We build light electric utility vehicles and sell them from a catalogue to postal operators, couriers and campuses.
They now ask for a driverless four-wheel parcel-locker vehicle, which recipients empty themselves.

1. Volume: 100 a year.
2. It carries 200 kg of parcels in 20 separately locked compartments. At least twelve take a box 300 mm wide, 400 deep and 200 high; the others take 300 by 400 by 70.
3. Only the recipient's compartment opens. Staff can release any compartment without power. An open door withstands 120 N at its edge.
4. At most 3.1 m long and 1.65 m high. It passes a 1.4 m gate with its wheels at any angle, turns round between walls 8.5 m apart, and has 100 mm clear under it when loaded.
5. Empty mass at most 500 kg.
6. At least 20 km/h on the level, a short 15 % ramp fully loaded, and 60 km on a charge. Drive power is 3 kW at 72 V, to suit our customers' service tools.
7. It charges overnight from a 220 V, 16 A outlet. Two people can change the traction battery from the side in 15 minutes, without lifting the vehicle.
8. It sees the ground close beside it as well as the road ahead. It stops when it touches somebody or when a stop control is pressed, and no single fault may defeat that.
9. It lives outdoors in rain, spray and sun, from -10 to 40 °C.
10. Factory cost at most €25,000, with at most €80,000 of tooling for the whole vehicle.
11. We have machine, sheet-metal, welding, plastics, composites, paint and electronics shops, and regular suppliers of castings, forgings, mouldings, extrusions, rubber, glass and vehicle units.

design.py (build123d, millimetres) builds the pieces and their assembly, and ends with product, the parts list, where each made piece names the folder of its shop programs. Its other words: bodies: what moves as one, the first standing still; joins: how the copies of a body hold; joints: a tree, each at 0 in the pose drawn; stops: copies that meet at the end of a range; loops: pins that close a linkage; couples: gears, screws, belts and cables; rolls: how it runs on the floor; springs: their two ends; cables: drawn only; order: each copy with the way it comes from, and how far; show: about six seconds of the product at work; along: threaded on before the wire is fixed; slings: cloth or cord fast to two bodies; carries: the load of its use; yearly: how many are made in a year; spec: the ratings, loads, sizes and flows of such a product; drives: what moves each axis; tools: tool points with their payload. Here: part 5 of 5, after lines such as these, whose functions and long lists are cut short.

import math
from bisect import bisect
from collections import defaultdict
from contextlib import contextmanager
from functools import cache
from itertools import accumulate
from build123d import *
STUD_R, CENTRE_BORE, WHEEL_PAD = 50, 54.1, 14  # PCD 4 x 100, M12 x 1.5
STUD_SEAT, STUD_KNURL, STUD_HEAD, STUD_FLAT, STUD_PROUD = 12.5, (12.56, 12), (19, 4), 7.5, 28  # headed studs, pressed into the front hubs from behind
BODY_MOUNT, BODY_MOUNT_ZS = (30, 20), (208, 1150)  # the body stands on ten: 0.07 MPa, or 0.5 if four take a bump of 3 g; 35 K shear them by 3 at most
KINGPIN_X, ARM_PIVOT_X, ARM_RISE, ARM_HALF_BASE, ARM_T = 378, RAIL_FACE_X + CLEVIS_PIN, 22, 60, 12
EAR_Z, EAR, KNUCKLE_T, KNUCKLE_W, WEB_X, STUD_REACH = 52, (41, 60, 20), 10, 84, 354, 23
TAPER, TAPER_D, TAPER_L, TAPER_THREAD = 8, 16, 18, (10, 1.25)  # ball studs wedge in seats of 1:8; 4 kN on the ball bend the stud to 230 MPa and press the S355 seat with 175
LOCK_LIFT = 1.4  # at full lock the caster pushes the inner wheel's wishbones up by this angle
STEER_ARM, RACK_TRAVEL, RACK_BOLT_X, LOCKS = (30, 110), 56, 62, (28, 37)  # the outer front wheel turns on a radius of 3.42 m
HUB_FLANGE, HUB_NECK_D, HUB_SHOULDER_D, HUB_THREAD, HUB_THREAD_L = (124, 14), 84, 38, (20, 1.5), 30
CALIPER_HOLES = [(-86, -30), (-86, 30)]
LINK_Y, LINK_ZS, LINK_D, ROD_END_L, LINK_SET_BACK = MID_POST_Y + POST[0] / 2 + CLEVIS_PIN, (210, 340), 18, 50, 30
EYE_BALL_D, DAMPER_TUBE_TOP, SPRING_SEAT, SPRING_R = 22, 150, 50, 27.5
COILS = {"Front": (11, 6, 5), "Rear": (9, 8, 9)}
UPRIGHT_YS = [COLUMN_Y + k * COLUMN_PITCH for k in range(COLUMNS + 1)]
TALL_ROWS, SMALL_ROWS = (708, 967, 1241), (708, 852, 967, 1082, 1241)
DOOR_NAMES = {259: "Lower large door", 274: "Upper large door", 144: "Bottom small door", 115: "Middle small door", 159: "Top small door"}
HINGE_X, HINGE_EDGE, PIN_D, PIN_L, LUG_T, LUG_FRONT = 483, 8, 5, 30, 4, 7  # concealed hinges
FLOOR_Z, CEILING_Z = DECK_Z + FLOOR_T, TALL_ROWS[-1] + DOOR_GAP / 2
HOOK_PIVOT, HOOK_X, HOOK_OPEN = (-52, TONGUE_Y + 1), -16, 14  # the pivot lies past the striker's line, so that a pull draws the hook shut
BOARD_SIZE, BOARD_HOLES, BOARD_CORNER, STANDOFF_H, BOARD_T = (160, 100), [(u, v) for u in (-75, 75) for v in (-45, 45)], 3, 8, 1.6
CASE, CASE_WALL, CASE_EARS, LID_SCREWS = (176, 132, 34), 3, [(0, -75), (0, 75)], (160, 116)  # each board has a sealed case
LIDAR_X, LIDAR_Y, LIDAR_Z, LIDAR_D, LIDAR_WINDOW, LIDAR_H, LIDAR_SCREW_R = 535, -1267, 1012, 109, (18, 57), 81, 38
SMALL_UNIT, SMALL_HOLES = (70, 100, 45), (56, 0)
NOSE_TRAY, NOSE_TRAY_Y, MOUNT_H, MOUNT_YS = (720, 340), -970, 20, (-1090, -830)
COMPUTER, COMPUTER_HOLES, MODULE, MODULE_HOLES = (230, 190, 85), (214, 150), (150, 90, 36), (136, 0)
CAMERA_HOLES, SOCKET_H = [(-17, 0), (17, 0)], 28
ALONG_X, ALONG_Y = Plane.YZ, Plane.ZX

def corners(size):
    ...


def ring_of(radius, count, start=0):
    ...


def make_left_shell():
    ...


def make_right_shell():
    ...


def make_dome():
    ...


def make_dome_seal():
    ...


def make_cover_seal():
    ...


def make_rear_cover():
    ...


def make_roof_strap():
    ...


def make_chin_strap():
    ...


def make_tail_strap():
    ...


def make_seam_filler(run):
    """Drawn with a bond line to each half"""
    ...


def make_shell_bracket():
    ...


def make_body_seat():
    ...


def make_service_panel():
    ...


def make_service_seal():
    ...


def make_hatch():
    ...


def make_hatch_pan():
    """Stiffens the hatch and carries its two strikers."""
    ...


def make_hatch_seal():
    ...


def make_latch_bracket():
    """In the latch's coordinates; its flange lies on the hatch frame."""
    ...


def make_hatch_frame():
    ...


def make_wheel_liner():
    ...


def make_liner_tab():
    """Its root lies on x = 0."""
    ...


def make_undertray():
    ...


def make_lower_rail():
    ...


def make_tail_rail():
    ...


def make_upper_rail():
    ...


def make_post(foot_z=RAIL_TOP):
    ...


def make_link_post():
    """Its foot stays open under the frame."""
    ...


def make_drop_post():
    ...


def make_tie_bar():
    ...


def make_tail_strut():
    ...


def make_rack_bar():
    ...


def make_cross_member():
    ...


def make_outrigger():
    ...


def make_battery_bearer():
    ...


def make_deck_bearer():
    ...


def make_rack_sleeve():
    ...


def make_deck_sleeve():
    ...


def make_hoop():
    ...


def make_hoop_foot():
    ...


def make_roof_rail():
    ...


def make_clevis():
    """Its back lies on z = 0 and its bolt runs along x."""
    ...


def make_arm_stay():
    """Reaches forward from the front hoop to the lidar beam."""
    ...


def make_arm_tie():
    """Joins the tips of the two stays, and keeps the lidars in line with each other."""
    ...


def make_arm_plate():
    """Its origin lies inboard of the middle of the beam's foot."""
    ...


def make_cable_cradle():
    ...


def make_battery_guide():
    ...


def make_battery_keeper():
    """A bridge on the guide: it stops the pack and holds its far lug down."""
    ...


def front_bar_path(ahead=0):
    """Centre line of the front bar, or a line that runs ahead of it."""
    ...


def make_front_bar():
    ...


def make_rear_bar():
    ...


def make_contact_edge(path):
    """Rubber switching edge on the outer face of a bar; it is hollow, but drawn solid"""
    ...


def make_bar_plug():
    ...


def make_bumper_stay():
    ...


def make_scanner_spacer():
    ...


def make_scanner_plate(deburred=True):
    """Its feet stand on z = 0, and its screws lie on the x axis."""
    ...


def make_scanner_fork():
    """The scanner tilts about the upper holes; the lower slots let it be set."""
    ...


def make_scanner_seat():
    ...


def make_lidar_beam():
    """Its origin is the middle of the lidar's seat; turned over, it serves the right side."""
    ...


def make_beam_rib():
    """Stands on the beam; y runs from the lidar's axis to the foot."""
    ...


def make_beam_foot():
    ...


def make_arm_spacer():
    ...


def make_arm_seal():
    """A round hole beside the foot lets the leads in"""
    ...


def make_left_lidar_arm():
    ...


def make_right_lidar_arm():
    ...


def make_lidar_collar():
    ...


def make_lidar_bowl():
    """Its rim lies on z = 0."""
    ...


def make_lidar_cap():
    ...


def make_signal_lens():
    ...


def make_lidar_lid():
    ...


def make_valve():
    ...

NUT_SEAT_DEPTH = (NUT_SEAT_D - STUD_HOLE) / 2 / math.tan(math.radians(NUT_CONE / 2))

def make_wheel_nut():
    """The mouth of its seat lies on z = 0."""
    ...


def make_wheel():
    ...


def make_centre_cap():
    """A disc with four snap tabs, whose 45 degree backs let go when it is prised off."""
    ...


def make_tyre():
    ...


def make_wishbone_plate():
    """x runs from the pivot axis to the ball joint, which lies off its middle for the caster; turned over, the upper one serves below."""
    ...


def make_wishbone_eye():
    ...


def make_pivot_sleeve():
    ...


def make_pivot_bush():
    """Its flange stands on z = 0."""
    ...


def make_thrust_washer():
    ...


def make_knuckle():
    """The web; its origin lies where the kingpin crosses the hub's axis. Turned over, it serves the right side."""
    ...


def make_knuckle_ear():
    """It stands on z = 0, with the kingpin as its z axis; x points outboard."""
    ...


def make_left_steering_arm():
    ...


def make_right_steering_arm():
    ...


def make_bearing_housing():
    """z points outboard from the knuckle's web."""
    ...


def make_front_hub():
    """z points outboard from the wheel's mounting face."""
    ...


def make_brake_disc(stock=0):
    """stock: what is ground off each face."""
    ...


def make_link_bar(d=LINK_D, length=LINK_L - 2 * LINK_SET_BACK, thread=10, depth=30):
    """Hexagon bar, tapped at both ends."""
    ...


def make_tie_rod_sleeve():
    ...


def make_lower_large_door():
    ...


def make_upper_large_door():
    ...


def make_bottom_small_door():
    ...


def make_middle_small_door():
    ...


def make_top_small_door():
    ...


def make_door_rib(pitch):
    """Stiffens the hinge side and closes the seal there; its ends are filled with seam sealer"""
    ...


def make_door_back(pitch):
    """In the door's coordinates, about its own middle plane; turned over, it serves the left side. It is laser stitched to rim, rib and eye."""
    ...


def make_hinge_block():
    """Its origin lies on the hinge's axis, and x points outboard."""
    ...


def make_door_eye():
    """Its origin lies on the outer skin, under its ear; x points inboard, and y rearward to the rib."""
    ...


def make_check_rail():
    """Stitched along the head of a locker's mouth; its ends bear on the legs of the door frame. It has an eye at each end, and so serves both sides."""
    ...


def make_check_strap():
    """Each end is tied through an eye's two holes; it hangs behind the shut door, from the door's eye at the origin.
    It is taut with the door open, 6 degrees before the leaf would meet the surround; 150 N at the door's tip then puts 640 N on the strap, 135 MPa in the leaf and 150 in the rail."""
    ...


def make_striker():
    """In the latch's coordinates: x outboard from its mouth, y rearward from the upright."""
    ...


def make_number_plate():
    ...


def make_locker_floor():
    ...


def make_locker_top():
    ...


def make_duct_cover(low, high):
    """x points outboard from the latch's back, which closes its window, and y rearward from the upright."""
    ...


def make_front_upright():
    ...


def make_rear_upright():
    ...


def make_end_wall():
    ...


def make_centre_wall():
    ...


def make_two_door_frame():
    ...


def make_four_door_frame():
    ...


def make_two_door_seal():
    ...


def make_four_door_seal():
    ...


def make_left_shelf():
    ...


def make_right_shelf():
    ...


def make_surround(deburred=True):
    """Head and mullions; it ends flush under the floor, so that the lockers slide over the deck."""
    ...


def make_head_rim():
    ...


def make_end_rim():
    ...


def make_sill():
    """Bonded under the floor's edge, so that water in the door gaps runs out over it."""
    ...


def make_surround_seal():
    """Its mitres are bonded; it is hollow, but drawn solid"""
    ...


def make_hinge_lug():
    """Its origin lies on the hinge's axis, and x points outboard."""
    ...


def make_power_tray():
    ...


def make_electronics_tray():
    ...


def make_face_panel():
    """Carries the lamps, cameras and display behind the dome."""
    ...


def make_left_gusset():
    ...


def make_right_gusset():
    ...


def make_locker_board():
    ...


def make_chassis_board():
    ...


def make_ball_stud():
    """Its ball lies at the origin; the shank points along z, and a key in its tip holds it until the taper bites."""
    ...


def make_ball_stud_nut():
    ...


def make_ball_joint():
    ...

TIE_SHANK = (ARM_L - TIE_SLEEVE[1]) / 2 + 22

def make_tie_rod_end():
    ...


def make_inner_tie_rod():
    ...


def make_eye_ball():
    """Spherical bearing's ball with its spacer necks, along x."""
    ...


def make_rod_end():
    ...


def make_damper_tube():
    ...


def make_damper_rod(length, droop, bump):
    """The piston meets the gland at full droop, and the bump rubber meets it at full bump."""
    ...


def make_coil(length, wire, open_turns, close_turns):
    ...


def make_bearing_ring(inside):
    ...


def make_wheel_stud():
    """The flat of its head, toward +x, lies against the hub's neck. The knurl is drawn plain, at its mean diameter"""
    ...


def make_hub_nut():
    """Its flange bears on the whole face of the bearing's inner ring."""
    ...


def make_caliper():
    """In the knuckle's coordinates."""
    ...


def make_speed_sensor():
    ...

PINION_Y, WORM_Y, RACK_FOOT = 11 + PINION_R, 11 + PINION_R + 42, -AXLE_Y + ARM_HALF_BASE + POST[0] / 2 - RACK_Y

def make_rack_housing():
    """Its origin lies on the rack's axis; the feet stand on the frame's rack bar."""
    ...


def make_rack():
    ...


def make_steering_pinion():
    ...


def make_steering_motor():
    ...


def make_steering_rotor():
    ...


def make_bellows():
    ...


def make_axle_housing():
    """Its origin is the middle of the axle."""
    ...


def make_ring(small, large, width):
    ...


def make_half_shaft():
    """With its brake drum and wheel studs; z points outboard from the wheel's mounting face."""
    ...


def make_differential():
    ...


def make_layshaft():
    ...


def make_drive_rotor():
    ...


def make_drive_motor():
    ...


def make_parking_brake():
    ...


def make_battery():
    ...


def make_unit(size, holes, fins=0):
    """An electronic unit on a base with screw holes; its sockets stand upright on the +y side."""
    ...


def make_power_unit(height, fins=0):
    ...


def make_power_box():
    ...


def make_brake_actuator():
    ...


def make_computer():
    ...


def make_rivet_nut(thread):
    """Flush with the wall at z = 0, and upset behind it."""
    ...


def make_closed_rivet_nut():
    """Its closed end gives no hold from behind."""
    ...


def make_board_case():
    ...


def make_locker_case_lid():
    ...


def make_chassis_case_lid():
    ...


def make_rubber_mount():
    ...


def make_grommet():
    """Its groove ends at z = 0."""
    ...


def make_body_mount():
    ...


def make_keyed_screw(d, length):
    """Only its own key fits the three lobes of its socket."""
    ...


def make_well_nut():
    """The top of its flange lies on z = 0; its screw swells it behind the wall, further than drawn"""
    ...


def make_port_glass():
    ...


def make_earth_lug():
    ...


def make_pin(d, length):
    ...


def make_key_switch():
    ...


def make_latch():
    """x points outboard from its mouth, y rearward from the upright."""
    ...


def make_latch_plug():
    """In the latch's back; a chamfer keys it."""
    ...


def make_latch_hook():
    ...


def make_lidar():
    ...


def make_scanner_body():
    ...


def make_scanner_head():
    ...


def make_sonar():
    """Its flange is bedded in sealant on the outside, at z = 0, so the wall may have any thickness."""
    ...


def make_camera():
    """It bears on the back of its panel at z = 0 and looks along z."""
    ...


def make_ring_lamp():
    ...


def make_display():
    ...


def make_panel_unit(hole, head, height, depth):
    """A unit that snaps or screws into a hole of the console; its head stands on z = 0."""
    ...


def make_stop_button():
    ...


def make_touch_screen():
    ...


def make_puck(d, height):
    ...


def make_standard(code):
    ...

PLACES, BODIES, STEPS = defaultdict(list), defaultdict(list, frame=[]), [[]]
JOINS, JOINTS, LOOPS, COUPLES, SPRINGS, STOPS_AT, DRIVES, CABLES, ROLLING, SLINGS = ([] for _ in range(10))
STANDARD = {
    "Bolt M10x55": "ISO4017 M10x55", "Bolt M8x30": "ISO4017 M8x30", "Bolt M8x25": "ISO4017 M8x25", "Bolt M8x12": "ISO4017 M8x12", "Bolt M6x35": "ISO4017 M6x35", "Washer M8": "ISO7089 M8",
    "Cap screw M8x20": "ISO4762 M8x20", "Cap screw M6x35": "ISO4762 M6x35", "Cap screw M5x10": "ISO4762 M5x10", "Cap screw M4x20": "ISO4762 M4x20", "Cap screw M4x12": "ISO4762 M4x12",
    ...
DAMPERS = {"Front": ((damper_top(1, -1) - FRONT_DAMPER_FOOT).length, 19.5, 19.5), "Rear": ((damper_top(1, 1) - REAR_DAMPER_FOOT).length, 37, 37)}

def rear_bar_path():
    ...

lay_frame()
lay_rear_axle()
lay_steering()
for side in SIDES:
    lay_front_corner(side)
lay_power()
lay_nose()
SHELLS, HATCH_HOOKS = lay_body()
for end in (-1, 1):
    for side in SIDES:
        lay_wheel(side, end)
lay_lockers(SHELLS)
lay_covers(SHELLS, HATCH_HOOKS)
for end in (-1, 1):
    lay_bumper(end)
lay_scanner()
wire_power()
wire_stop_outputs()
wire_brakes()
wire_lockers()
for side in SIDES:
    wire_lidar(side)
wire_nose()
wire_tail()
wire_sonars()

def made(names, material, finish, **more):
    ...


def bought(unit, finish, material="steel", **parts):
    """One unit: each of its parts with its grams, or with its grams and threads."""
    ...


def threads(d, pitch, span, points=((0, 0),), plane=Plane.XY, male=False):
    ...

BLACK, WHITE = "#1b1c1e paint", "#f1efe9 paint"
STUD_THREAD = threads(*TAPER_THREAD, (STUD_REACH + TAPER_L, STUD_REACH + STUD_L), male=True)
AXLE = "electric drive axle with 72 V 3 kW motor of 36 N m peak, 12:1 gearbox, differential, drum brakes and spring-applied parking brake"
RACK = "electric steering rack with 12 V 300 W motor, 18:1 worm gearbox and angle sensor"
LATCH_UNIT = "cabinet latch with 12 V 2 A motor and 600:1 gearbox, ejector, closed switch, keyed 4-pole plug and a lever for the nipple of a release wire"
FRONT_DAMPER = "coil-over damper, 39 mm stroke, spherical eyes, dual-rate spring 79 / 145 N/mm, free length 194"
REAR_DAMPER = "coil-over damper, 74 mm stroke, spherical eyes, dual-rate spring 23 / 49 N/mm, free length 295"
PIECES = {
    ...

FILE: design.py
    **made("Sill", "aluminium 6061-T6", WHITE),
    **made("Locker floor, Locker top, Front upright, Rear upright, End wall, Centre wall, Left shelf, Right shelf, Two door frame, Four door frame, Surround, Striker, Hatch pan", "steel DC01", WHITE),
    **made(", ".join(f"{name}, {name} back" for name in DOOR_NAMES.values()), "steel DC01", WHITE),
    **made(", ".join(DOOR_NAMES.values()).replace("door", "duct"), "aluminium 5052-H32", "aluminium"),
    **made(", ".join(f"{name} rib" for name in DOOR_NAMES.values()), "mild steel S235", WHITE),
    **made("Two door seal, Four door seal", "foam", "black rubber"),
    **made("Number plate", "acrylic", "#3a3a3e plastic"),
    **made("Power tray, Electronics tray", "aluminium 5052-H32", "aluminium"),
    **made("Face panel, Left gusset, Right gusset", "aluminium 5052-H32", BLACK),
    **made("Locker board, Chassis board", "FR4", "green"),
    **{name: {"bought": code} for name, code in STANDARD.items()},
    **bought("keyed security screw M5 x 20, button head", "blackened steel", Panel_screw=(3.5, threads(5, 0.8, (0, -20), male=True))),
    **bought("keyed security screw M4 x 10, button head", "zinc steel", Duct_screw=(1.3, threads(4, 0.7, (0, -10), male=True))),
    **bought("stainless parallel pin 5 h8 x 30", "stainless steel", "stainless steel", Hinge_pin=4.6),
    **bought("check strap of braided polyethylene cord 2.5, 5 kN, cut to length", "black plastic", "fabric", Check_strap=4),
    **bought("EPDM well nut M5 for a 9.5 hole", "black rubber", "rubber", Well_nut=(2, threads(5, 0.8, (-8, -16)))),
    **bought("hollow D seal 14 x 10 of EPDM sponge, mitred to length", "black rubber", "foam", Surround_seal=160),
    **bought("flanged enclosure 176 x 132 x 34 with gasket, IP65", "#77797d plastic", "PC",
             Board_case=(170, threads(4, 0.7, (CASE[2] - 12, CASE[2]), corners(LID_SCREWS)) + threads(3, 0.5, (0.8, STANDOFF_H), BOARD_HOLES))),
    **bought("enclosure lid 176 x 132 with split cable entries for 14 leads and blanking plugs, IP65", "#77797d plastic", "PC", Locker_case_lid=110),
    **bought("enclosure lid 176 x 132 with split cable entries for 12 leads, IP65", "#77797d plastic", "PC", Chassis_case_lid=110),
    **bought("window glass disc 22 x 3", "clear", "glass", Port_glass=3),
    **bought("ring terminal M6, 4 mm2", "copper", "copper", Earth_lug=3),
    **bought("key switch, 22 mm, 12 V 2 A, IP65", "chrome", Key_switch=(55, threads(22, 1.5, (0, -20), male=True))),
    **bought("rubber mount 30 x 20, 45 Shore A, M8 stud and socket, 400 N", "black rubber", "rubber",
             Body_mount=(45, threads(8, 1.25, (0, -16), male=True) + threads(8, 1.25, (BODY_MOUNT[1] - 8, BODY_MOUNT[1])))),
    **bought("tyre 155/55 R14, tubeless", "black rubber", "rubber", Tyre=5600),
    **bought("wheel nut M12x1.5, 60 degree cone, 19 across flats, class 10", "zinc steel", Wheel_nut=(26, threads(12, 1.5, (-NUT_SEAT_DEPTH, 12)))),
    **bought("self-locking flanged hub nut DIN 6927 M20x1.5, class 10", "zinc steel", Hub_nut=(100, threads(*HUB_THREAD, (0, 22.4)))),
    **bought("snap-in tyre valve TR413 with cap", "black rubber", "rubber", Valve=9),
    **bought("wheel stud M12x1.5 x 42 with D head and knurl for a 12.5 hole, class 10.9", "blackened steel", Wheel_stud=(44, threads(12, 1.5, (0, STUD_PROUD), male=True))),
    **bought(AXLE, "#2c2d30 paint", Axle_housing=13500, Parking_brake=2400),
    **bought(AXLE, "aluminium", Drive_motor=9500),
    **bought(AXLE, "steel", Drive_rotor=3400, Layshaft=1500, Differential=3200, Axle_bearing=130, Differential_bearing=80, Gear_bearing=30),
    **bought(AXLE, "#2c2d30 paint", Half_shaft=(4300, threads(12, 1.5, (4, STUD_PROUD), ring_of(STUD_R, 4, 45), male=True))),
    **bought(RACK, "aluminium", Rack_housing=(1400, threads(10, 1.5, (RACK_FOOT, RACK_FOOT + 17), [(0, -RACK_BOLT_X), (0, RACK_BOLT_X)], ALONG_Y))),
    **bought(RACK, "steel", Rack=1050, Steering_pinion=350, Steering_rotor=600, Inner_tie_rod=(110, threads(12, 1.75, (40, TIE_SHANK), male=True))),
    **bought(RACK, BLACK, Steering_motor=1700),
    **bought(RACK, "black rubber", "rubber", Bellows=40),
    **bought("four-bolt suspension ball joint, forged, sealed, taper 1:8 of 16, M10x1.25", "steel", Ball_joint=360, Ball_stud=(105, STUD_THREAD)),
    **bought("tie rod end M12, sealed ball joint, taper 1:8 of 16, M10x1.25", "steel", Tie_rod_end=(150, threads(12, 1.75, (-TIE_SHANK, -30), plane=ALONG_X, male=True)), Tie_rod_stud=(105, STUD_THREAD)),
    **bought("self-locking flanged nut DIN 6927 M10x1.25, class 10", "zinc steel", Ball_stud_nut=(12, threads(*TAPER_THREAD, (0, 11.4)))),
    **bought("rod end M10 with spacer ball", "steel", Rod_end=(55, threads(10, 1.5, (18, ROD_END_L), male=True)), Rod_end_ball=35),
    **bought(FRONT_DAMPER, BLACK, Front_damper_tube=650, Front_damper_rod=420, Front_damper_ball=35),
    **bought(FRONT_DAMPER, "#b3261e paint", "spring steel", Front_spring=1420),
    **bought(REAR_DAMPER, BLACK, Rear_damper_tube=650, Rear_damper_rod=520, Rear_damper_ball=35),
    **bought(REAR_DAMPER, "#b3261e paint", "spring steel", Rear_spring=1470),
    **bought("flanged polyurethane bush 16 x 22, flange 39, 95 Shore A", "black plastic", "TPU", Pivot_bush=5.5),
    **bought("sealed double-row wheel bearing DAC 30 x 60 x 37", "steel", Hub_bearing_outer_ring=250, Hub_bearing_inner_ring=190),
    **bought("hydraulic brake caliper with pads and two bleed nipples", "#3b3d42 paint", "aluminium", Brake_caliper=(1100, threads(8, 1.25, (WEB_X - KINGPIN_X, WEB_X - KINGPIN_X + 18), CALIPER_HOLES, ALONG_X))),
    **bought("Hall wheel speed sensor M12, 12 V", "steel", Wheel_speed_sensor=(45, threads(12, 1.75, (0, 20), male=True))),
    **bought("brake-by-wire actuator 12 V 200 W with dual master cylinder, reservoir, pressure sensor and emergency stop input", "aluminium", "aluminium", Brake_actuator=3600),
    **bought("LiFePO4 battery pack 72 V 84 Ah with BMS, protection, thermistors and CAN terminator", "#35404d paint", Battery=60000),
    **bought("LiFePO4 buffer battery 12 V 20 Ah with protection, thermistor, main relay and fuse block", "black plastic", "ABS", Buffer_battery=2900),
    **bought("isolated DC-DC converter 72 V to 13.8 V 800 W", "aluminium", "aluminium", DC_converter=1900),
    **bought("onboard charger 220 V to 84 V 1.5 kW with input fuse, IP67", "aluminium", "aluminium", Charger=2800),
    **bought("motor inverter 72 V 150 A with CAN and brake output, IP67", "aluminium", "aluminium", Inverter=2600),
    **bought("power box 72 V with 100 A fuse, service disconnect, precharge and two contactors with mirror contacts", "#e06a10 plastic", "PA6", Power_box=2200),
    **bought("fuse box 125 V DC with a 20 A and a 30 A fuse, IP67", "#e06a10 plastic", "PA6", Fuse_box=200),
    **bought("two relays 12 V 40 A in series, force-guided, in a case IP67", "black plastic", "PA6", Steering_relay=250),
    **bought("two-channel safety relay 12 V, category 3, with cross-fault and feedback monitoring and a delayed output, in a case IP65", "#e8c21a plastic", "PA6", Safety_relay=400),
    **bought("sealed driving computer 12 V 120 W with outside fan, IP67", "#4a4d52 paint", "aluminium", Computer=3200),
    **bought("Ethernet switch, 8 ports, 12 V, IP67", "#2f5d8a paint", "aluminium", Ethernet_switch=400),
    **bought("mobile router 12 V, IP67", BLACK, "aluminium", Mobile_router=400),
    **bought("satellite and inertial navigation unit 12 V, IP67", "#a02a22 paint", "aluminium", Navigation_unit=400),
    **bought("adhesive antenna, satellite and mobile", "black plastic", "ABS", Antenna=120),
    **bought("rubber mount 25 x 20, M6 stud and socket", "black rubber", "rubber", Rubber_mount=(28, threads(6, 1, (0, -12), male=True) + threads(6, 1, (MOUNT_H - 10, MOUNT_H)))),
    **bought("EPDM cable grommet 14 x 18 for thin sheet", "black rubber", "rubber", Grommet=1),
    **bought("closed-end rivet nut M4, flush head, knurled", "zinc steel", Rivet_nut_M4=(1.8, threads(4, 0.7, (-11, -2)))),
    **bought("blind rivet nut M6, flush head", "zinc steel", Rivet_nut_M6=(3, threads(6, 1, (-13, -3)))),
    **bought("blind rivet nut M8, flush head", "zinc steel", Rivet_nut_M8=(6, threads(8, 1.25, (-17, -4)))),
    **bought("clip-on edge seal for 5 to 7 thick, with mastic and a hollow bulb of EPDM sponge, cut to length", "black rubber", "foam", Dome_seal=250, Cover_seal=170, Service_seal=160),
    **bought("two-part methacrylate resin, a gap-filling structural adhesive, painted with the body", WHITE, "resin", Chin_filler=3, Roof_filler=32, Tail_filler=4),
    **bought("self-adhesive soft EPDM foam strip 6 x 3, ASTM D1056 2A1, cut to length", "black rubber", "foam", Hatch_seal=6),
    **bought("closed-cell EPDM foam pad, 12 thick, cut to shape", "black rubber", "foam", Arm_seal=5),
    **bought(LATCH_UNIT, "zinc steel", Latch=150, Latch_hook=12),
    **bought(LATCH_UNIT, "black plastic", "PA6", Latch_plug=3),
    **bought("16-line lidar 12 V 9 W with Ethernet", "#123f86 plastic", "aluminium", Lidar=(870, threads(4, 0.7, (0, 11), ring_of(LIDAR_SCREW_R, 4, 45)))),
    **bought("amber LED beacon 12 V 3 W", "#f07418 plastic", "PC", Turn_signal=45),
    **bought("single-plane laser scanner 12 V 8 W with Ethernet", "#c9cacc paint", "aluminium", Scanner_body=(170, threads(3, 0.5, (0, 8), corners((36, 40))))),

    **bought("single-plane laser scanner 12 V 8 W with Ethernet", "black plastic", "PC", Scanner_head=60),
    **bought("ultrasonic parking sensor 12 V, flanged", "#dedcd6 plastic", "ABS", Ultrasonic_sensor=15),
    **bought("camera, powered over its coaxial cable", "black plastic", "aluminium", Camera=(70, threads(3, 0.5, (0, -8), CAMERA_HOLES))),
    **bought("panel camera M22, powered over its coaxial cable", "black plastic", "aluminium", Rear_camera=(50, threads(22, 1.5, (0, -20), male=True))),
    **bought("LED ring lamp 12 V 6 W", "clear", "PC", Ring_lamp=(110, threads(4, 0.7, (0, 8), [(0, -48), (0, 48)]))),
    **bought("bar display 12 V 8 W, VESA 100", "black plastic", "ABS", Display=(700, threads(4, 0.7, (0, 8), corners((100, 100))))),
    **bought("10 inch touch screen with loudspeaker, 12 V 10 W", "black plastic", "glass", Touch_screen=900),
    **bought("mushroom stop button, 22 mm, two break contacts", "#c4161c plastic", "PA6", Stop_button=(60, threads(22, 1.5, (0, -20), male=True))),
    **bought("LED tail lamp 12 V 2 W", "#b01218 plastic", "PC", Tail_lamp=(70, threads(50, 1.5, (0, -20), male=True))),
    **bought("charge inlet 220 V 16 A with cap", "black plastic", "PA6", Charge_inlet=(110, threads(50, 1.5, (0, -20), male=True))),
    **bought("panel nut M22x1.5", "black plastic", "PA6", Panel_nut_M22=(2, threads(22, 1.5, (0, 6)))),
    **bought("panel nut M50x1.5", "black plastic", "PA6", Panel_nut_M50=(7, threads(50, 1.5, (0, 7)))),
    **bought("rubber safety contact edge 22 x 30 with two break contacts, cut to length", "black rubber", "rubber", Front_contact_edge=430, Rear_contact_edge=410),
    **bought("rubber tube end plug 25", "black rubber", "rubber", Bar_plug=12),
}


def copies(name, piece=None):
    piece = piece or make_standard(STANDARD[name])
    return [place * piece for place in PLACES[name]]


if __name__ == "__main__":
    assembly = Compound(children=[
        *copies("Lower rail", make_lower_rail()),  # Lower rail
        *copies("Battery bearer", make_battery_bearer()),  # Battery bearer
        *copies("Cross member", make_cross_member()),  # Cross member
        *copies("Post", make_post()),  # Post
        *copies("Link post", make_link_post()),  # Link post
        *copies("Upper rail", make_upper_rail()),  # Upper rail
        *copies("Tail rail", make_tail_rail()),  # Tail rail
        *copies("Outrigger", make_outrigger()),  # Outrigger
        *copies("Clevis", make_clevis()),  # Clevis
        *copies("Rack bar", make_rack_bar()),  # Rack bar
        *copies("Rack sleeve", make_rack_sleeve()),  # Rack sleeve
        *copies("Tie bar", make_tie_bar()),  # Tie bar
        *copies("Tail strut", make_tail_strut()),  # Tail strut
        *copies("Liner tab", make_liner_tab()),  # Liner tab
        *copies("Body seat", make_body_seat()),  # Body seat
        *copies("Drop post", make_drop_post()),  # Drop post
        *copies("Battery guide", make_battery_guide()),  # Battery guide
        *copies("Battery keeper", make_battery_keeper()),  # Battery keeper
        *copies("Deck bearer", make_deck_bearer()),  # Deck bearer
        *copies("Cable cradle", make_cable_cradle()),  # Cable cradle
        *copies("Deck sleeve", make_deck_sleeve()),  # Deck sleeve
        *copies("Hoop foot", make_hoop_foot()),  # Hoop foot
        *copies("Hoop", make_hoop()),  # Hoop
        *copies("Roof rail", make_roof_rail()),  # Roof rail
        *copies("Arm stay", make_arm_stay()),  # Arm stay
        *copies("Arm tie", make_arm_tie()),  # Arm tie
        *copies("Arm plate", make_arm_plate()),  # Arm plate
        *copies("Grommet", make_grommet()),  # Grommet
        *copies("Rivet nut M6", make_rivet_nut(6)),  # Rivet nut M6
        *copies("Rivet nut M8", make_rivet_nut(8)),  # Rivet nut M8
        *copies("Earth lug", make_earth_lug()),  # Earth lug
        *copies("Button screw M6x16"),  # Button screw M6x16
        *copies("Antenna", make_puck(70, 24)),  # Antenna
        *copies("Axle housing", make_axle_housing()),  # Axle housing
        *copies("Drive motor", make_drive_motor()),  # Drive motor
        *copies("Drive rotor", make_drive_rotor()),  # Drive rotor
        *copies("Layshaft", make_layshaft()),  # Layshaft
        *copies("Differential", make_differential()),  # Differential
        *copies("Half shaft", make_half_shaft()),  # Half shaft
        *copies("Axle bearing", make_ring(25, 52, 15)),  # Axle bearing
        *copies("Differential bearing", make_ring(35, 52, 11.8)),  # Differential bearing
        *copies("Gear bearing", make_ring(20, 32, 9)),  # Gear bearing
        *copies("Parking brake", make_parking_brake()),  # Parking brake
        *copies("Link bar", make_link_bar()),  # Link bar
        *copies("Jam nut M10"),  # Jam nut M10
        *copies("Rod end", make_rod_end()),  # Rod end
        *copies("Rod end ball", make_eye_ball()),  # Rod end ball
        *copies("Bolt M10x55"),  # Bolt M10x55
        *copies("Lock nut M10"),  # Lock nut M10
        *copies("Rear damper tube", make_damper_tube()),  # Rear damper tube
        *copies("Rear damper rod", make_damper_rod(*DAMPERS["Rear"])),  # Rear damper rod
        *copies("Rear spring", make_coil(DAMPERS["Rear"][0] - 2 * SPRING_SEAT, *COILS["Rear"])),  # Rear spring
        *copies("Rear damper ball", make_eye_ball()),  # Rear damper ball
        *copies("Rack housing", make_rack_housing()),  # Rack housing
        *copies("Rack", make_rack()),  # Rack
        *copies("Steering pinion", make_steering_pinion()),  # Steering pinion
        *copies("Steering motor", make_steering_motor()),  # Steering motor
        *copies("Steering rotor", make_steering_rotor()),  # Steering rotor
        *copies("Bellows", make_bellows()),  # Bellows
        *copies("Inner tie rod", make_inner_tie_rod()),  # Inner tie rod
        *copies("Wishbone plate", make_wishbone_plate()),  # Wishbone plate
        *copies("Wishbone eye", make_wishbone_eye()),  # Wishbone eye
        *copies("Pivot bush", make_pivot_bush()),  # Pivot bush
        *copies("Pivot sleeve", make_pivot_sleeve()),  # Pivot sleeve
        *copies("Thrust washer", make_thrust_washer()),  # Thrust washer
        *copies("Front damper tube", make_damper_tube()),  # Front damper tube
        *copies("Front damper rod", make_damper_rod(*DAMPERS["Front"])),  # Front damper rod
        *copies("Front spring", make_coil(DAMPERS["Front"][0] - 2 * SPRING_SEAT, *COILS["Front"])),  # Front spring
        *copies("Front damper ball", make_eye_ball()),  # Front damper ball
        *copies("Jam nut M12"),  # Jam nut M12
        *copies("Tie rod sleeve", make_tie_rod_sleeve()),  # Tie rod sleeve
        *copies("Knuckle", make_knuckle()),  # Knuckle
        *copies("Knuckle ear", make_knuckle_ear()),  # Knuckle ear
        *copies("Left steering arm", make_left_steering_arm()),  # Left steering arm
        *copies("Right steering arm", make_right_steering_arm()),  # Right steering arm
        *copies("Ball joint", make_ball_joint()),  # Ball joint
        *copies("Ball stud", make_ball_stud()),  # Ball stud
        *copies("Ball stud nut", make_ball_stud_nut()),  # Ball stud nut
        *copies("Tie rod end", make_tie_rod_end()),  # Tie rod end
        *copies("Tie rod stud", make_ball_stud()),  # Tie rod stud
        *copies("Bearing housing", make_bearing_housing()),  # Bearing housing
        *copies("Hub bearing outer ring", make_bearing_ring(False)),  # Hub bearing outer ring
        *copies("Hub bearing inner ring", make_bearing_ring(True)),  # Hub bearing inner ring
        *copies("Cap screw M8x20"),  # Cap screw M8x20
        *copies("Front hub", make_front_hub()),  # Front hub
        *copies("Wheel stud", make_wheel_stud()),  # Wheel stud
        *copies("Brake disc", make_brake_disc()),  # Brake disc
        *copies("Button screw M8x16"),  # Button screw M8x16
        *copies("Hub nut", make_hub_nut()),  # Hub nut
        *copies("Brake caliper", make_caliper()),  # Brake caliper
        *copies("Wheel speed sensor", make_speed_sensor()),  # Wheel speed sensor
        *copies("Power tray", make_power_tray()),  # Power tray
        *copies("Clinch nut M5"),  # Clinch nut M5
        *copies("Buffer battery", make_power_unit(120)),  # Buffer battery
        *copies("Brake actuator", make_brake_actuator()),  # Brake actuator
        *copies("DC converter", make_power_unit(70, 12)),  # DC converter
        *copies("Cap screw M5x10"),  # Cap screw M5x10
        *copies("Charger", make_power_unit(95, 12)),  # Charger
        *copies("Inverter", make_power_unit(85, 14)),  # Inverter
        *copies("Power box", make_power_box()),  # Power box
        *copies("Fuse box", make_unit(SMALL_UNIT, SMALL_HOLES)),  # Fuse box
        *copies("Steering relay", make_unit(SMALL_UNIT, SMALL_HOLES)),  # Steering relay
        *copies("Battery", make_battery()),  # Battery
        *copies("Bolt M8x25"),  # Bolt M8x25
        *copies("Undertray", make_undertray()),  # Undertray
        *copies("Locker floor", make_locker_floor()),  # Locker floor
        *copies("Clinch nut M6"),  # Clinch nut M6
        *copies("Front upright", make_front_upright()),  # Front upright
        *copies("Centre wall", make_centre_wall()),  # Centre wall
        *copies("Rear upright", make_rear_upright()),  # Rear upright
        *copies("End wall", make_end_wall()),  # End wall
        *copies("Left shelf", make_left_shelf()),  # Left shelf
        *copies("Right shelf", make_right_shelf()),  # Right shelf
        *copies("Check rail", make_check_rail()),  # Check rail
        *copies("Locker top", make_locker_top()),  # Locker top
        *copies("Two door frame", make_two_door_frame()),  # Two door frame
        *copies("Four door frame", make_four_door_frame()),  # Four door frame
        *copies("Hinge lug", make_hinge_lug()),  # Hinge lug
        *copies("Surround", make_surround()),  # Surround
        *copies("Rivet nut M4", make_closed_rivet_nut()),  # Rivet nut M4
        *copies("Two door seal", make_two_door_seal()),  # Two door seal
        *copies("Four door seal", make_four_door_seal()),  # Four door seal
        *copies("Latch", make_latch()),  # Latch
        *copies("Latch hook", make_latch_hook()),  # Latch hook
        *copies("Latch plug", make_latch_plug()),  # Latch plug
        *copies("Duct screw", make_keyed_screw(4, 10)),  # Duct screw
        *copies("Button screw M4x8"),  # Button screw M4x8
        *copies("Upper large door", make_upper_large_door()),  # Upper large door
        *copies("Upper large door rib", make_door_rib(TALL_ROWS[2] - TALL_ROWS[1])),  # Upper large door rib
        *copies("Upper large door back", make_door_back(TALL_ROWS[2] - TALL_ROWS[1])),  # Upper large door back
        *copies("Upper large duct", make_duct_cover(TALL_ROWS[1], TALL_ROWS[2])),  # Upper large duct
        *copies("Striker", make_striker()),  # Striker
        *copies("Door eye", make_door_eye()),  # Door eye
        *copies("Number plate", make_number_plate()),  # Number plate
        *copies("Lower large door", make_lower_large_door()),  # Lower large door
        *copies("Lower large door rib", make_door_rib(TALL_ROWS[1] - TALL_ROWS[0])),  # Lower large door rib
        *copies("Lower large door back", make_door_back(TALL_ROWS[1] - TALL_ROWS[0])),  # Lower large door back
        *copies("Lower large duct", make_duct_cover(TALL_ROWS[0], TALL_ROWS[1])),  # Lower large duct
        *copies("Top small door", make_top_small_door()),  # Top small door
        *copies("Top small door rib", make_door_rib(SMALL_ROWS[4] - SMALL_ROWS[3])),  # Top small door rib
        *copies("Top small door back", make_door_back(SMALL_ROWS[4] - SMALL_ROWS[3])),  # Top small door back
        *copies("Top small duct", make_duct_cover(SMALL_ROWS[3], SMALL_ROWS[4])),  # Top small duct
        *copies("Middle small door", make_middle_small_door()),  # Middle small door
        *copies("Middle small door rib", make_door_rib(SMALL_ROWS[2] - SMALL_ROWS[1])),  # Middle small door rib
        *copies("Middle small door back", make_door_back(SMALL_ROWS[2] - SMALL_ROWS[1])),  # Middle small door back
        *copies("Middle small duct", make_duct_cover(SMALL_ROWS[1], SMALL_ROWS[2])),  # Middle small duct
        *copies("Bottom small door", make_bottom_small_door()),  # Bottom small door
        *copies("Bottom small door rib", make_door_rib(SMALL_ROWS[1] - SMALL_ROWS[0])),  # Bottom small door rib
        *copies("Bottom small door back", make_door_back(SMALL_ROWS[1] - SMALL_ROWS[0])),  # Bottom small door back
        *copies("Bottom small duct", make_duct_cover(SMALL_ROWS[0], SMALL_ROWS[1])),  # Bottom small duct
        *copies("Door washer"),  # Door washer
        *copies("Hinge pin", make_pin(PIN_D, PIN_L)),  # Hinge pin
        *copies("Hinge block", make_hinge_block()),  # Hinge block
        *copies("Set screw"),  # Set screw
        *copies("Check strap", make_check_strap()),  # Check strap
        *copies("End rim", make_end_rim()),  # End rim
        *copies("Head rim", make_head_rim()),  # Head rim
        *copies("Sill", make_sill()),  # Sill
        *copies("Surround seal", make_surround_seal()),  # Surround seal
        *copies("Board case", make_board_case()),  # Board case
        *copies("Locker case lid", make_locker_case_lid()),  # Locker case lid
        *copies("Chassis case lid", make_chassis_case_lid()),  # Chassis case lid
        *copies("Locker board", make_locker_board()),  # Locker board
        *copies("Button screw M3x8"),  # Button screw M3x8
        *copies("Bolt M6x35"),  # Bolt M6x35
        *copies("Rubber mount", make_rubber_mount()),  # Rubber mount
        *copies("Electronics tray", make_electronics_tray()),  # Electronics tray
        *copies("Computer", make_computer()),  # Computer
        *copies("Ethernet switch", make_unit(MODULE, MODULE_HOLES)),  # Ethernet switch
        *copies("Mobile router", make_unit(MODULE, MODULE_HOLES)),  # Mobile router
        *copies("Navigation unit", make_unit(MODULE, MODULE_HOLES)),  # Navigation unit
        *copies("Safety relay", make_unit(MODULE, MODULE_HOLES)),  # Safety relay
        *copies("Chassis board", make_chassis_board()),  # Chassis board
        *copies("Face panel", make_face_panel()),  # Face panel
        *copies("Camera", make_camera()),  # Camera
        *copies("Ring lamp", make_ring_lamp()),  # Ring lamp
        *copies("Display", make_display()),  # Display
        *copies("Left gusset", make_left_gusset()),  # Left gusset
        *copies("Right gusset", make_right_gusset()),  # Right gusset
        *copies("Button screw M6x12"),  # Button screw M6x12
        *copies("Wheel liner", make_wheel_liner()),  # Wheel liner
        *copies("Tapping screw"),  # Tapping screw
        *copies("Wheel", make_wheel()),  # Wheel
        *copies("Valve", make_valve()),  # Valve
        *copies("Tyre", make_tyre()),  # Tyre
        *copies("Wheel nut", make_wheel_nut()),  # Wheel nut
        *copies("Centre cap", make_centre_cap()),  # Centre cap
        *copies("Left shell", make_left_shell()),  # Left shell
        *copies("Chin strap", make_chin_strap()),  # Chin strap
        *copies("Roof strap", make_roof_strap()),  # Roof strap
        *copies("Tail strap", make_tail_strap()),  # Tail strap
        *copies("Chin filler", make_seam_filler("Chin")),  # Chin filler
        *copies("Roof filler", make_seam_filler("Roof")),  # Roof filler
        *copies("Tail filler", make_seam_filler("Tail")),  # Tail filler
        *copies("Shell bracket", make_shell_bracket()),  # Shell bracket
        *copies("Body mount", make_body_mount()),  # Body mount
        *copies("Lock nut M8"),  # Lock nut M8
        *copies("Washer M8"),  # Washer M8
        *copies("Bolt M8x12"),  # Bolt M8x12
        *copies("Hatch frame", make_hatch_frame()),  # Hatch frame
        *copies("Latch bracket", make_latch_bracket()),  # Latch bracket
        *copies("Hatch seal", make_hatch_seal()),  # Hatch seal
        *copies("Ultrasonic sensor", make_sonar()),  # Ultrasonic sensor
        *copies("Right shell", make_right_shell()),  # Right shell
        *copies("Battery hatch", make_hatch()),  # Battery hatch
        *copies("Hatch pan", make_hatch_pan()),  # Hatch pan
        *copies("Beam foot", make_beam_foot()),  # Beam foot
        *copies("Beam rib", make_beam_rib()),  # Beam rib
        *copies("Dowel"),  # Dowel
        *copies("Arm spacer", make_arm_spacer()),  # Arm spacer
        *copies("Arm seal", make_arm_seal()),  # Arm seal
        *copies("Lidar beam", make_lidar_beam()),  # Lidar beam
        *copies("Left lidar arm", make_left_lidar_arm()),  # Left lidar arm
        *copies("Button screw M4x16"),  # Button screw M4x16
        *copies("Lidar collar", make_lidar_collar()),  # Lidar collar
        *copies("Lidar", make_lidar()),  # Lidar
        *copies("Cap screw M4x20"),  # Cap screw M4x20
        *copies("Lidar bowl", make_lidar_bowl()),  # Lidar bowl
        *copies("Cap screw M4x12"),  # Cap screw M4x12
        *copies("Lidar cap", make_lidar_cap()),  # Lidar cap
        *copies("Turn signal", make_puck(80, 28)),  # Turn signal
        *copies("Signal lens", make_signal_lens()),  # Signal lens
        *copies("Lidar lid", make_lidar_lid()),  # Lidar lid
        *copies("Cap screw M6x35"),  # Cap screw M6x35
        *copies("Right lidar arm", make_right_lidar_arm()),  # Right lidar arm
        *copies("Well nut", make_well_nut()),  # Well nut
        *copies("Dome seal", make_dome_seal()),  # Dome seal
        *copies("Dome", make_dome()),  # Dome
        *copies("Port glass", make_port_glass()),  # Port glass
        *copies("Cover seal", make_cover_seal()),  # Cover seal
        *copies("Rear cover", make_rear_cover()),  # Rear cover
        *copies("Touch screen", make_touch_screen()),  # Touch screen
        *copies("Stop button", make_stop_button()),  # Stop button
        *copies("Panel nut M22", make_ring(22, 30, 6)),  # Panel nut M22
        *copies("Key switch", make_key_switch()),  # Key switch
        *copies("Rear camera", make_panel_unit(22, 30, 12, 36)),  # Rear camera
        *copies("Tail lamp", make_panel_unit(50, 74, 16, 22)),  # Tail lamp
        *copies("Panel nut M50", make_ring(50, 60, 7)),  # Panel nut M50
        *copies("Charge inlet", make_panel_unit(50, 66, 22, 42)),  # Charge inlet
        *copies("Service seal", make_service_seal()),  # Service seal
        *copies("Service panel", make_service_panel()),  # Service panel
        *copies("Panel screw", make_keyed_screw(5, 20)),  # Panel screw
        *copies("Front bar", make_front_bar()),  # Front bar
        *copies("Bumper stay", make_bumper_stay()),  # Bumper stay
        *copies("Bolt M8x30"),  # Bolt M8x30
        *copies("Scanner spacer", make_scanner_spacer()),  # Scanner spacer
        *copies("Scanner plate", make_scanner_plate()),  # Scanner plate
        *copies("Scanner fork", make_scanner_fork()),  # Scanner fork
        *copies("Front contact edge", make_contact_edge(front_bar_path())),  # Front contact edge
        *copies("Bar plug", make_bar_plug()),  # Bar plug
        *copies("Rear bar", make_rear_bar()),  # Rear bar
        *copies("Rear contact edge", make_contact_edge(rear_bar_path())),  # Rear contact edge
        *copies("Scanner seat", make_scanner_seat()),  # Scanner seat
        *copies("Scanner body", make_scanner_body()),  # Scanner body
        *copies("Scanner head", make_scanner_head()),  # Scanner head
        *copies("Button screw M5x10"),  # Button screw M5x10
    ])

product = {
    "name": "Autonomous parcel-locker delivery vehicle",
    "yearly": 100,
    "pieces": PIECES,
    "bodies": dict(BODIES),
    "joins": JOINS,
    "joints": JOINTS,
    "loops": LOOPS,
    "couples": COUPLES,
    "stops": STOPS_AT,
    "springs": SPRINGS,
    "slings": SLINGS,
    "drives": DRIVES,
    "rolls": {"along": [0, -1, 0], "wheels": ROLLING, "driven_by": "rear left wheel"},
    "tools": [{"on": "Locker floor-1", "at": [0, UPRIGHT_YS[2], FLOOR_Z], "payload_kg": 200}],
    "carries": [{"on": ["Locker floor-1"], "newtons": 2000}],
    "cables": CABLES,
    "order": STEPS[0],
    "show": [
        {"move": {"differential": 200}, "seconds": 1.4},
        {"move": {"steering": RACK_TRAVEL - 2, "left lower wishbone": 0, "right lower wishbone": LOCK_LIFT}, "seconds": 0.6},
        {"move": {"steering": 0, "left lower wishbone": 0, "right lower wishbone": 0}, "seconds": 0.5},
        {"move": {"steering": 2 - RACK_TRAVEL, "left lower wishbone": LOCK_LIFT, "right lower wishbone": 0}, "seconds": 0.5},
        {"move": {"steering": 0, "left lower wishbone": 0, "right lower wishbone": 0}, "seconds": 0.6},
        {"move": {"latch 09": HOOK_OPEN, "latch 14": HOOK_OPEN}, "seconds": 0.3},
        {"move": {"door 09": 95, "door 14": 95}, "seconds": 1.1},
        {"move": {"door 09": 0, "door 14": 0}, "seconds": 1},
        {"move": {"latch 09": 0, "latch 14": 0}, "seconds": 0.3},
    ],
    "spec": {"grams": 400000, "volts": 72, "watts": 3000},
}
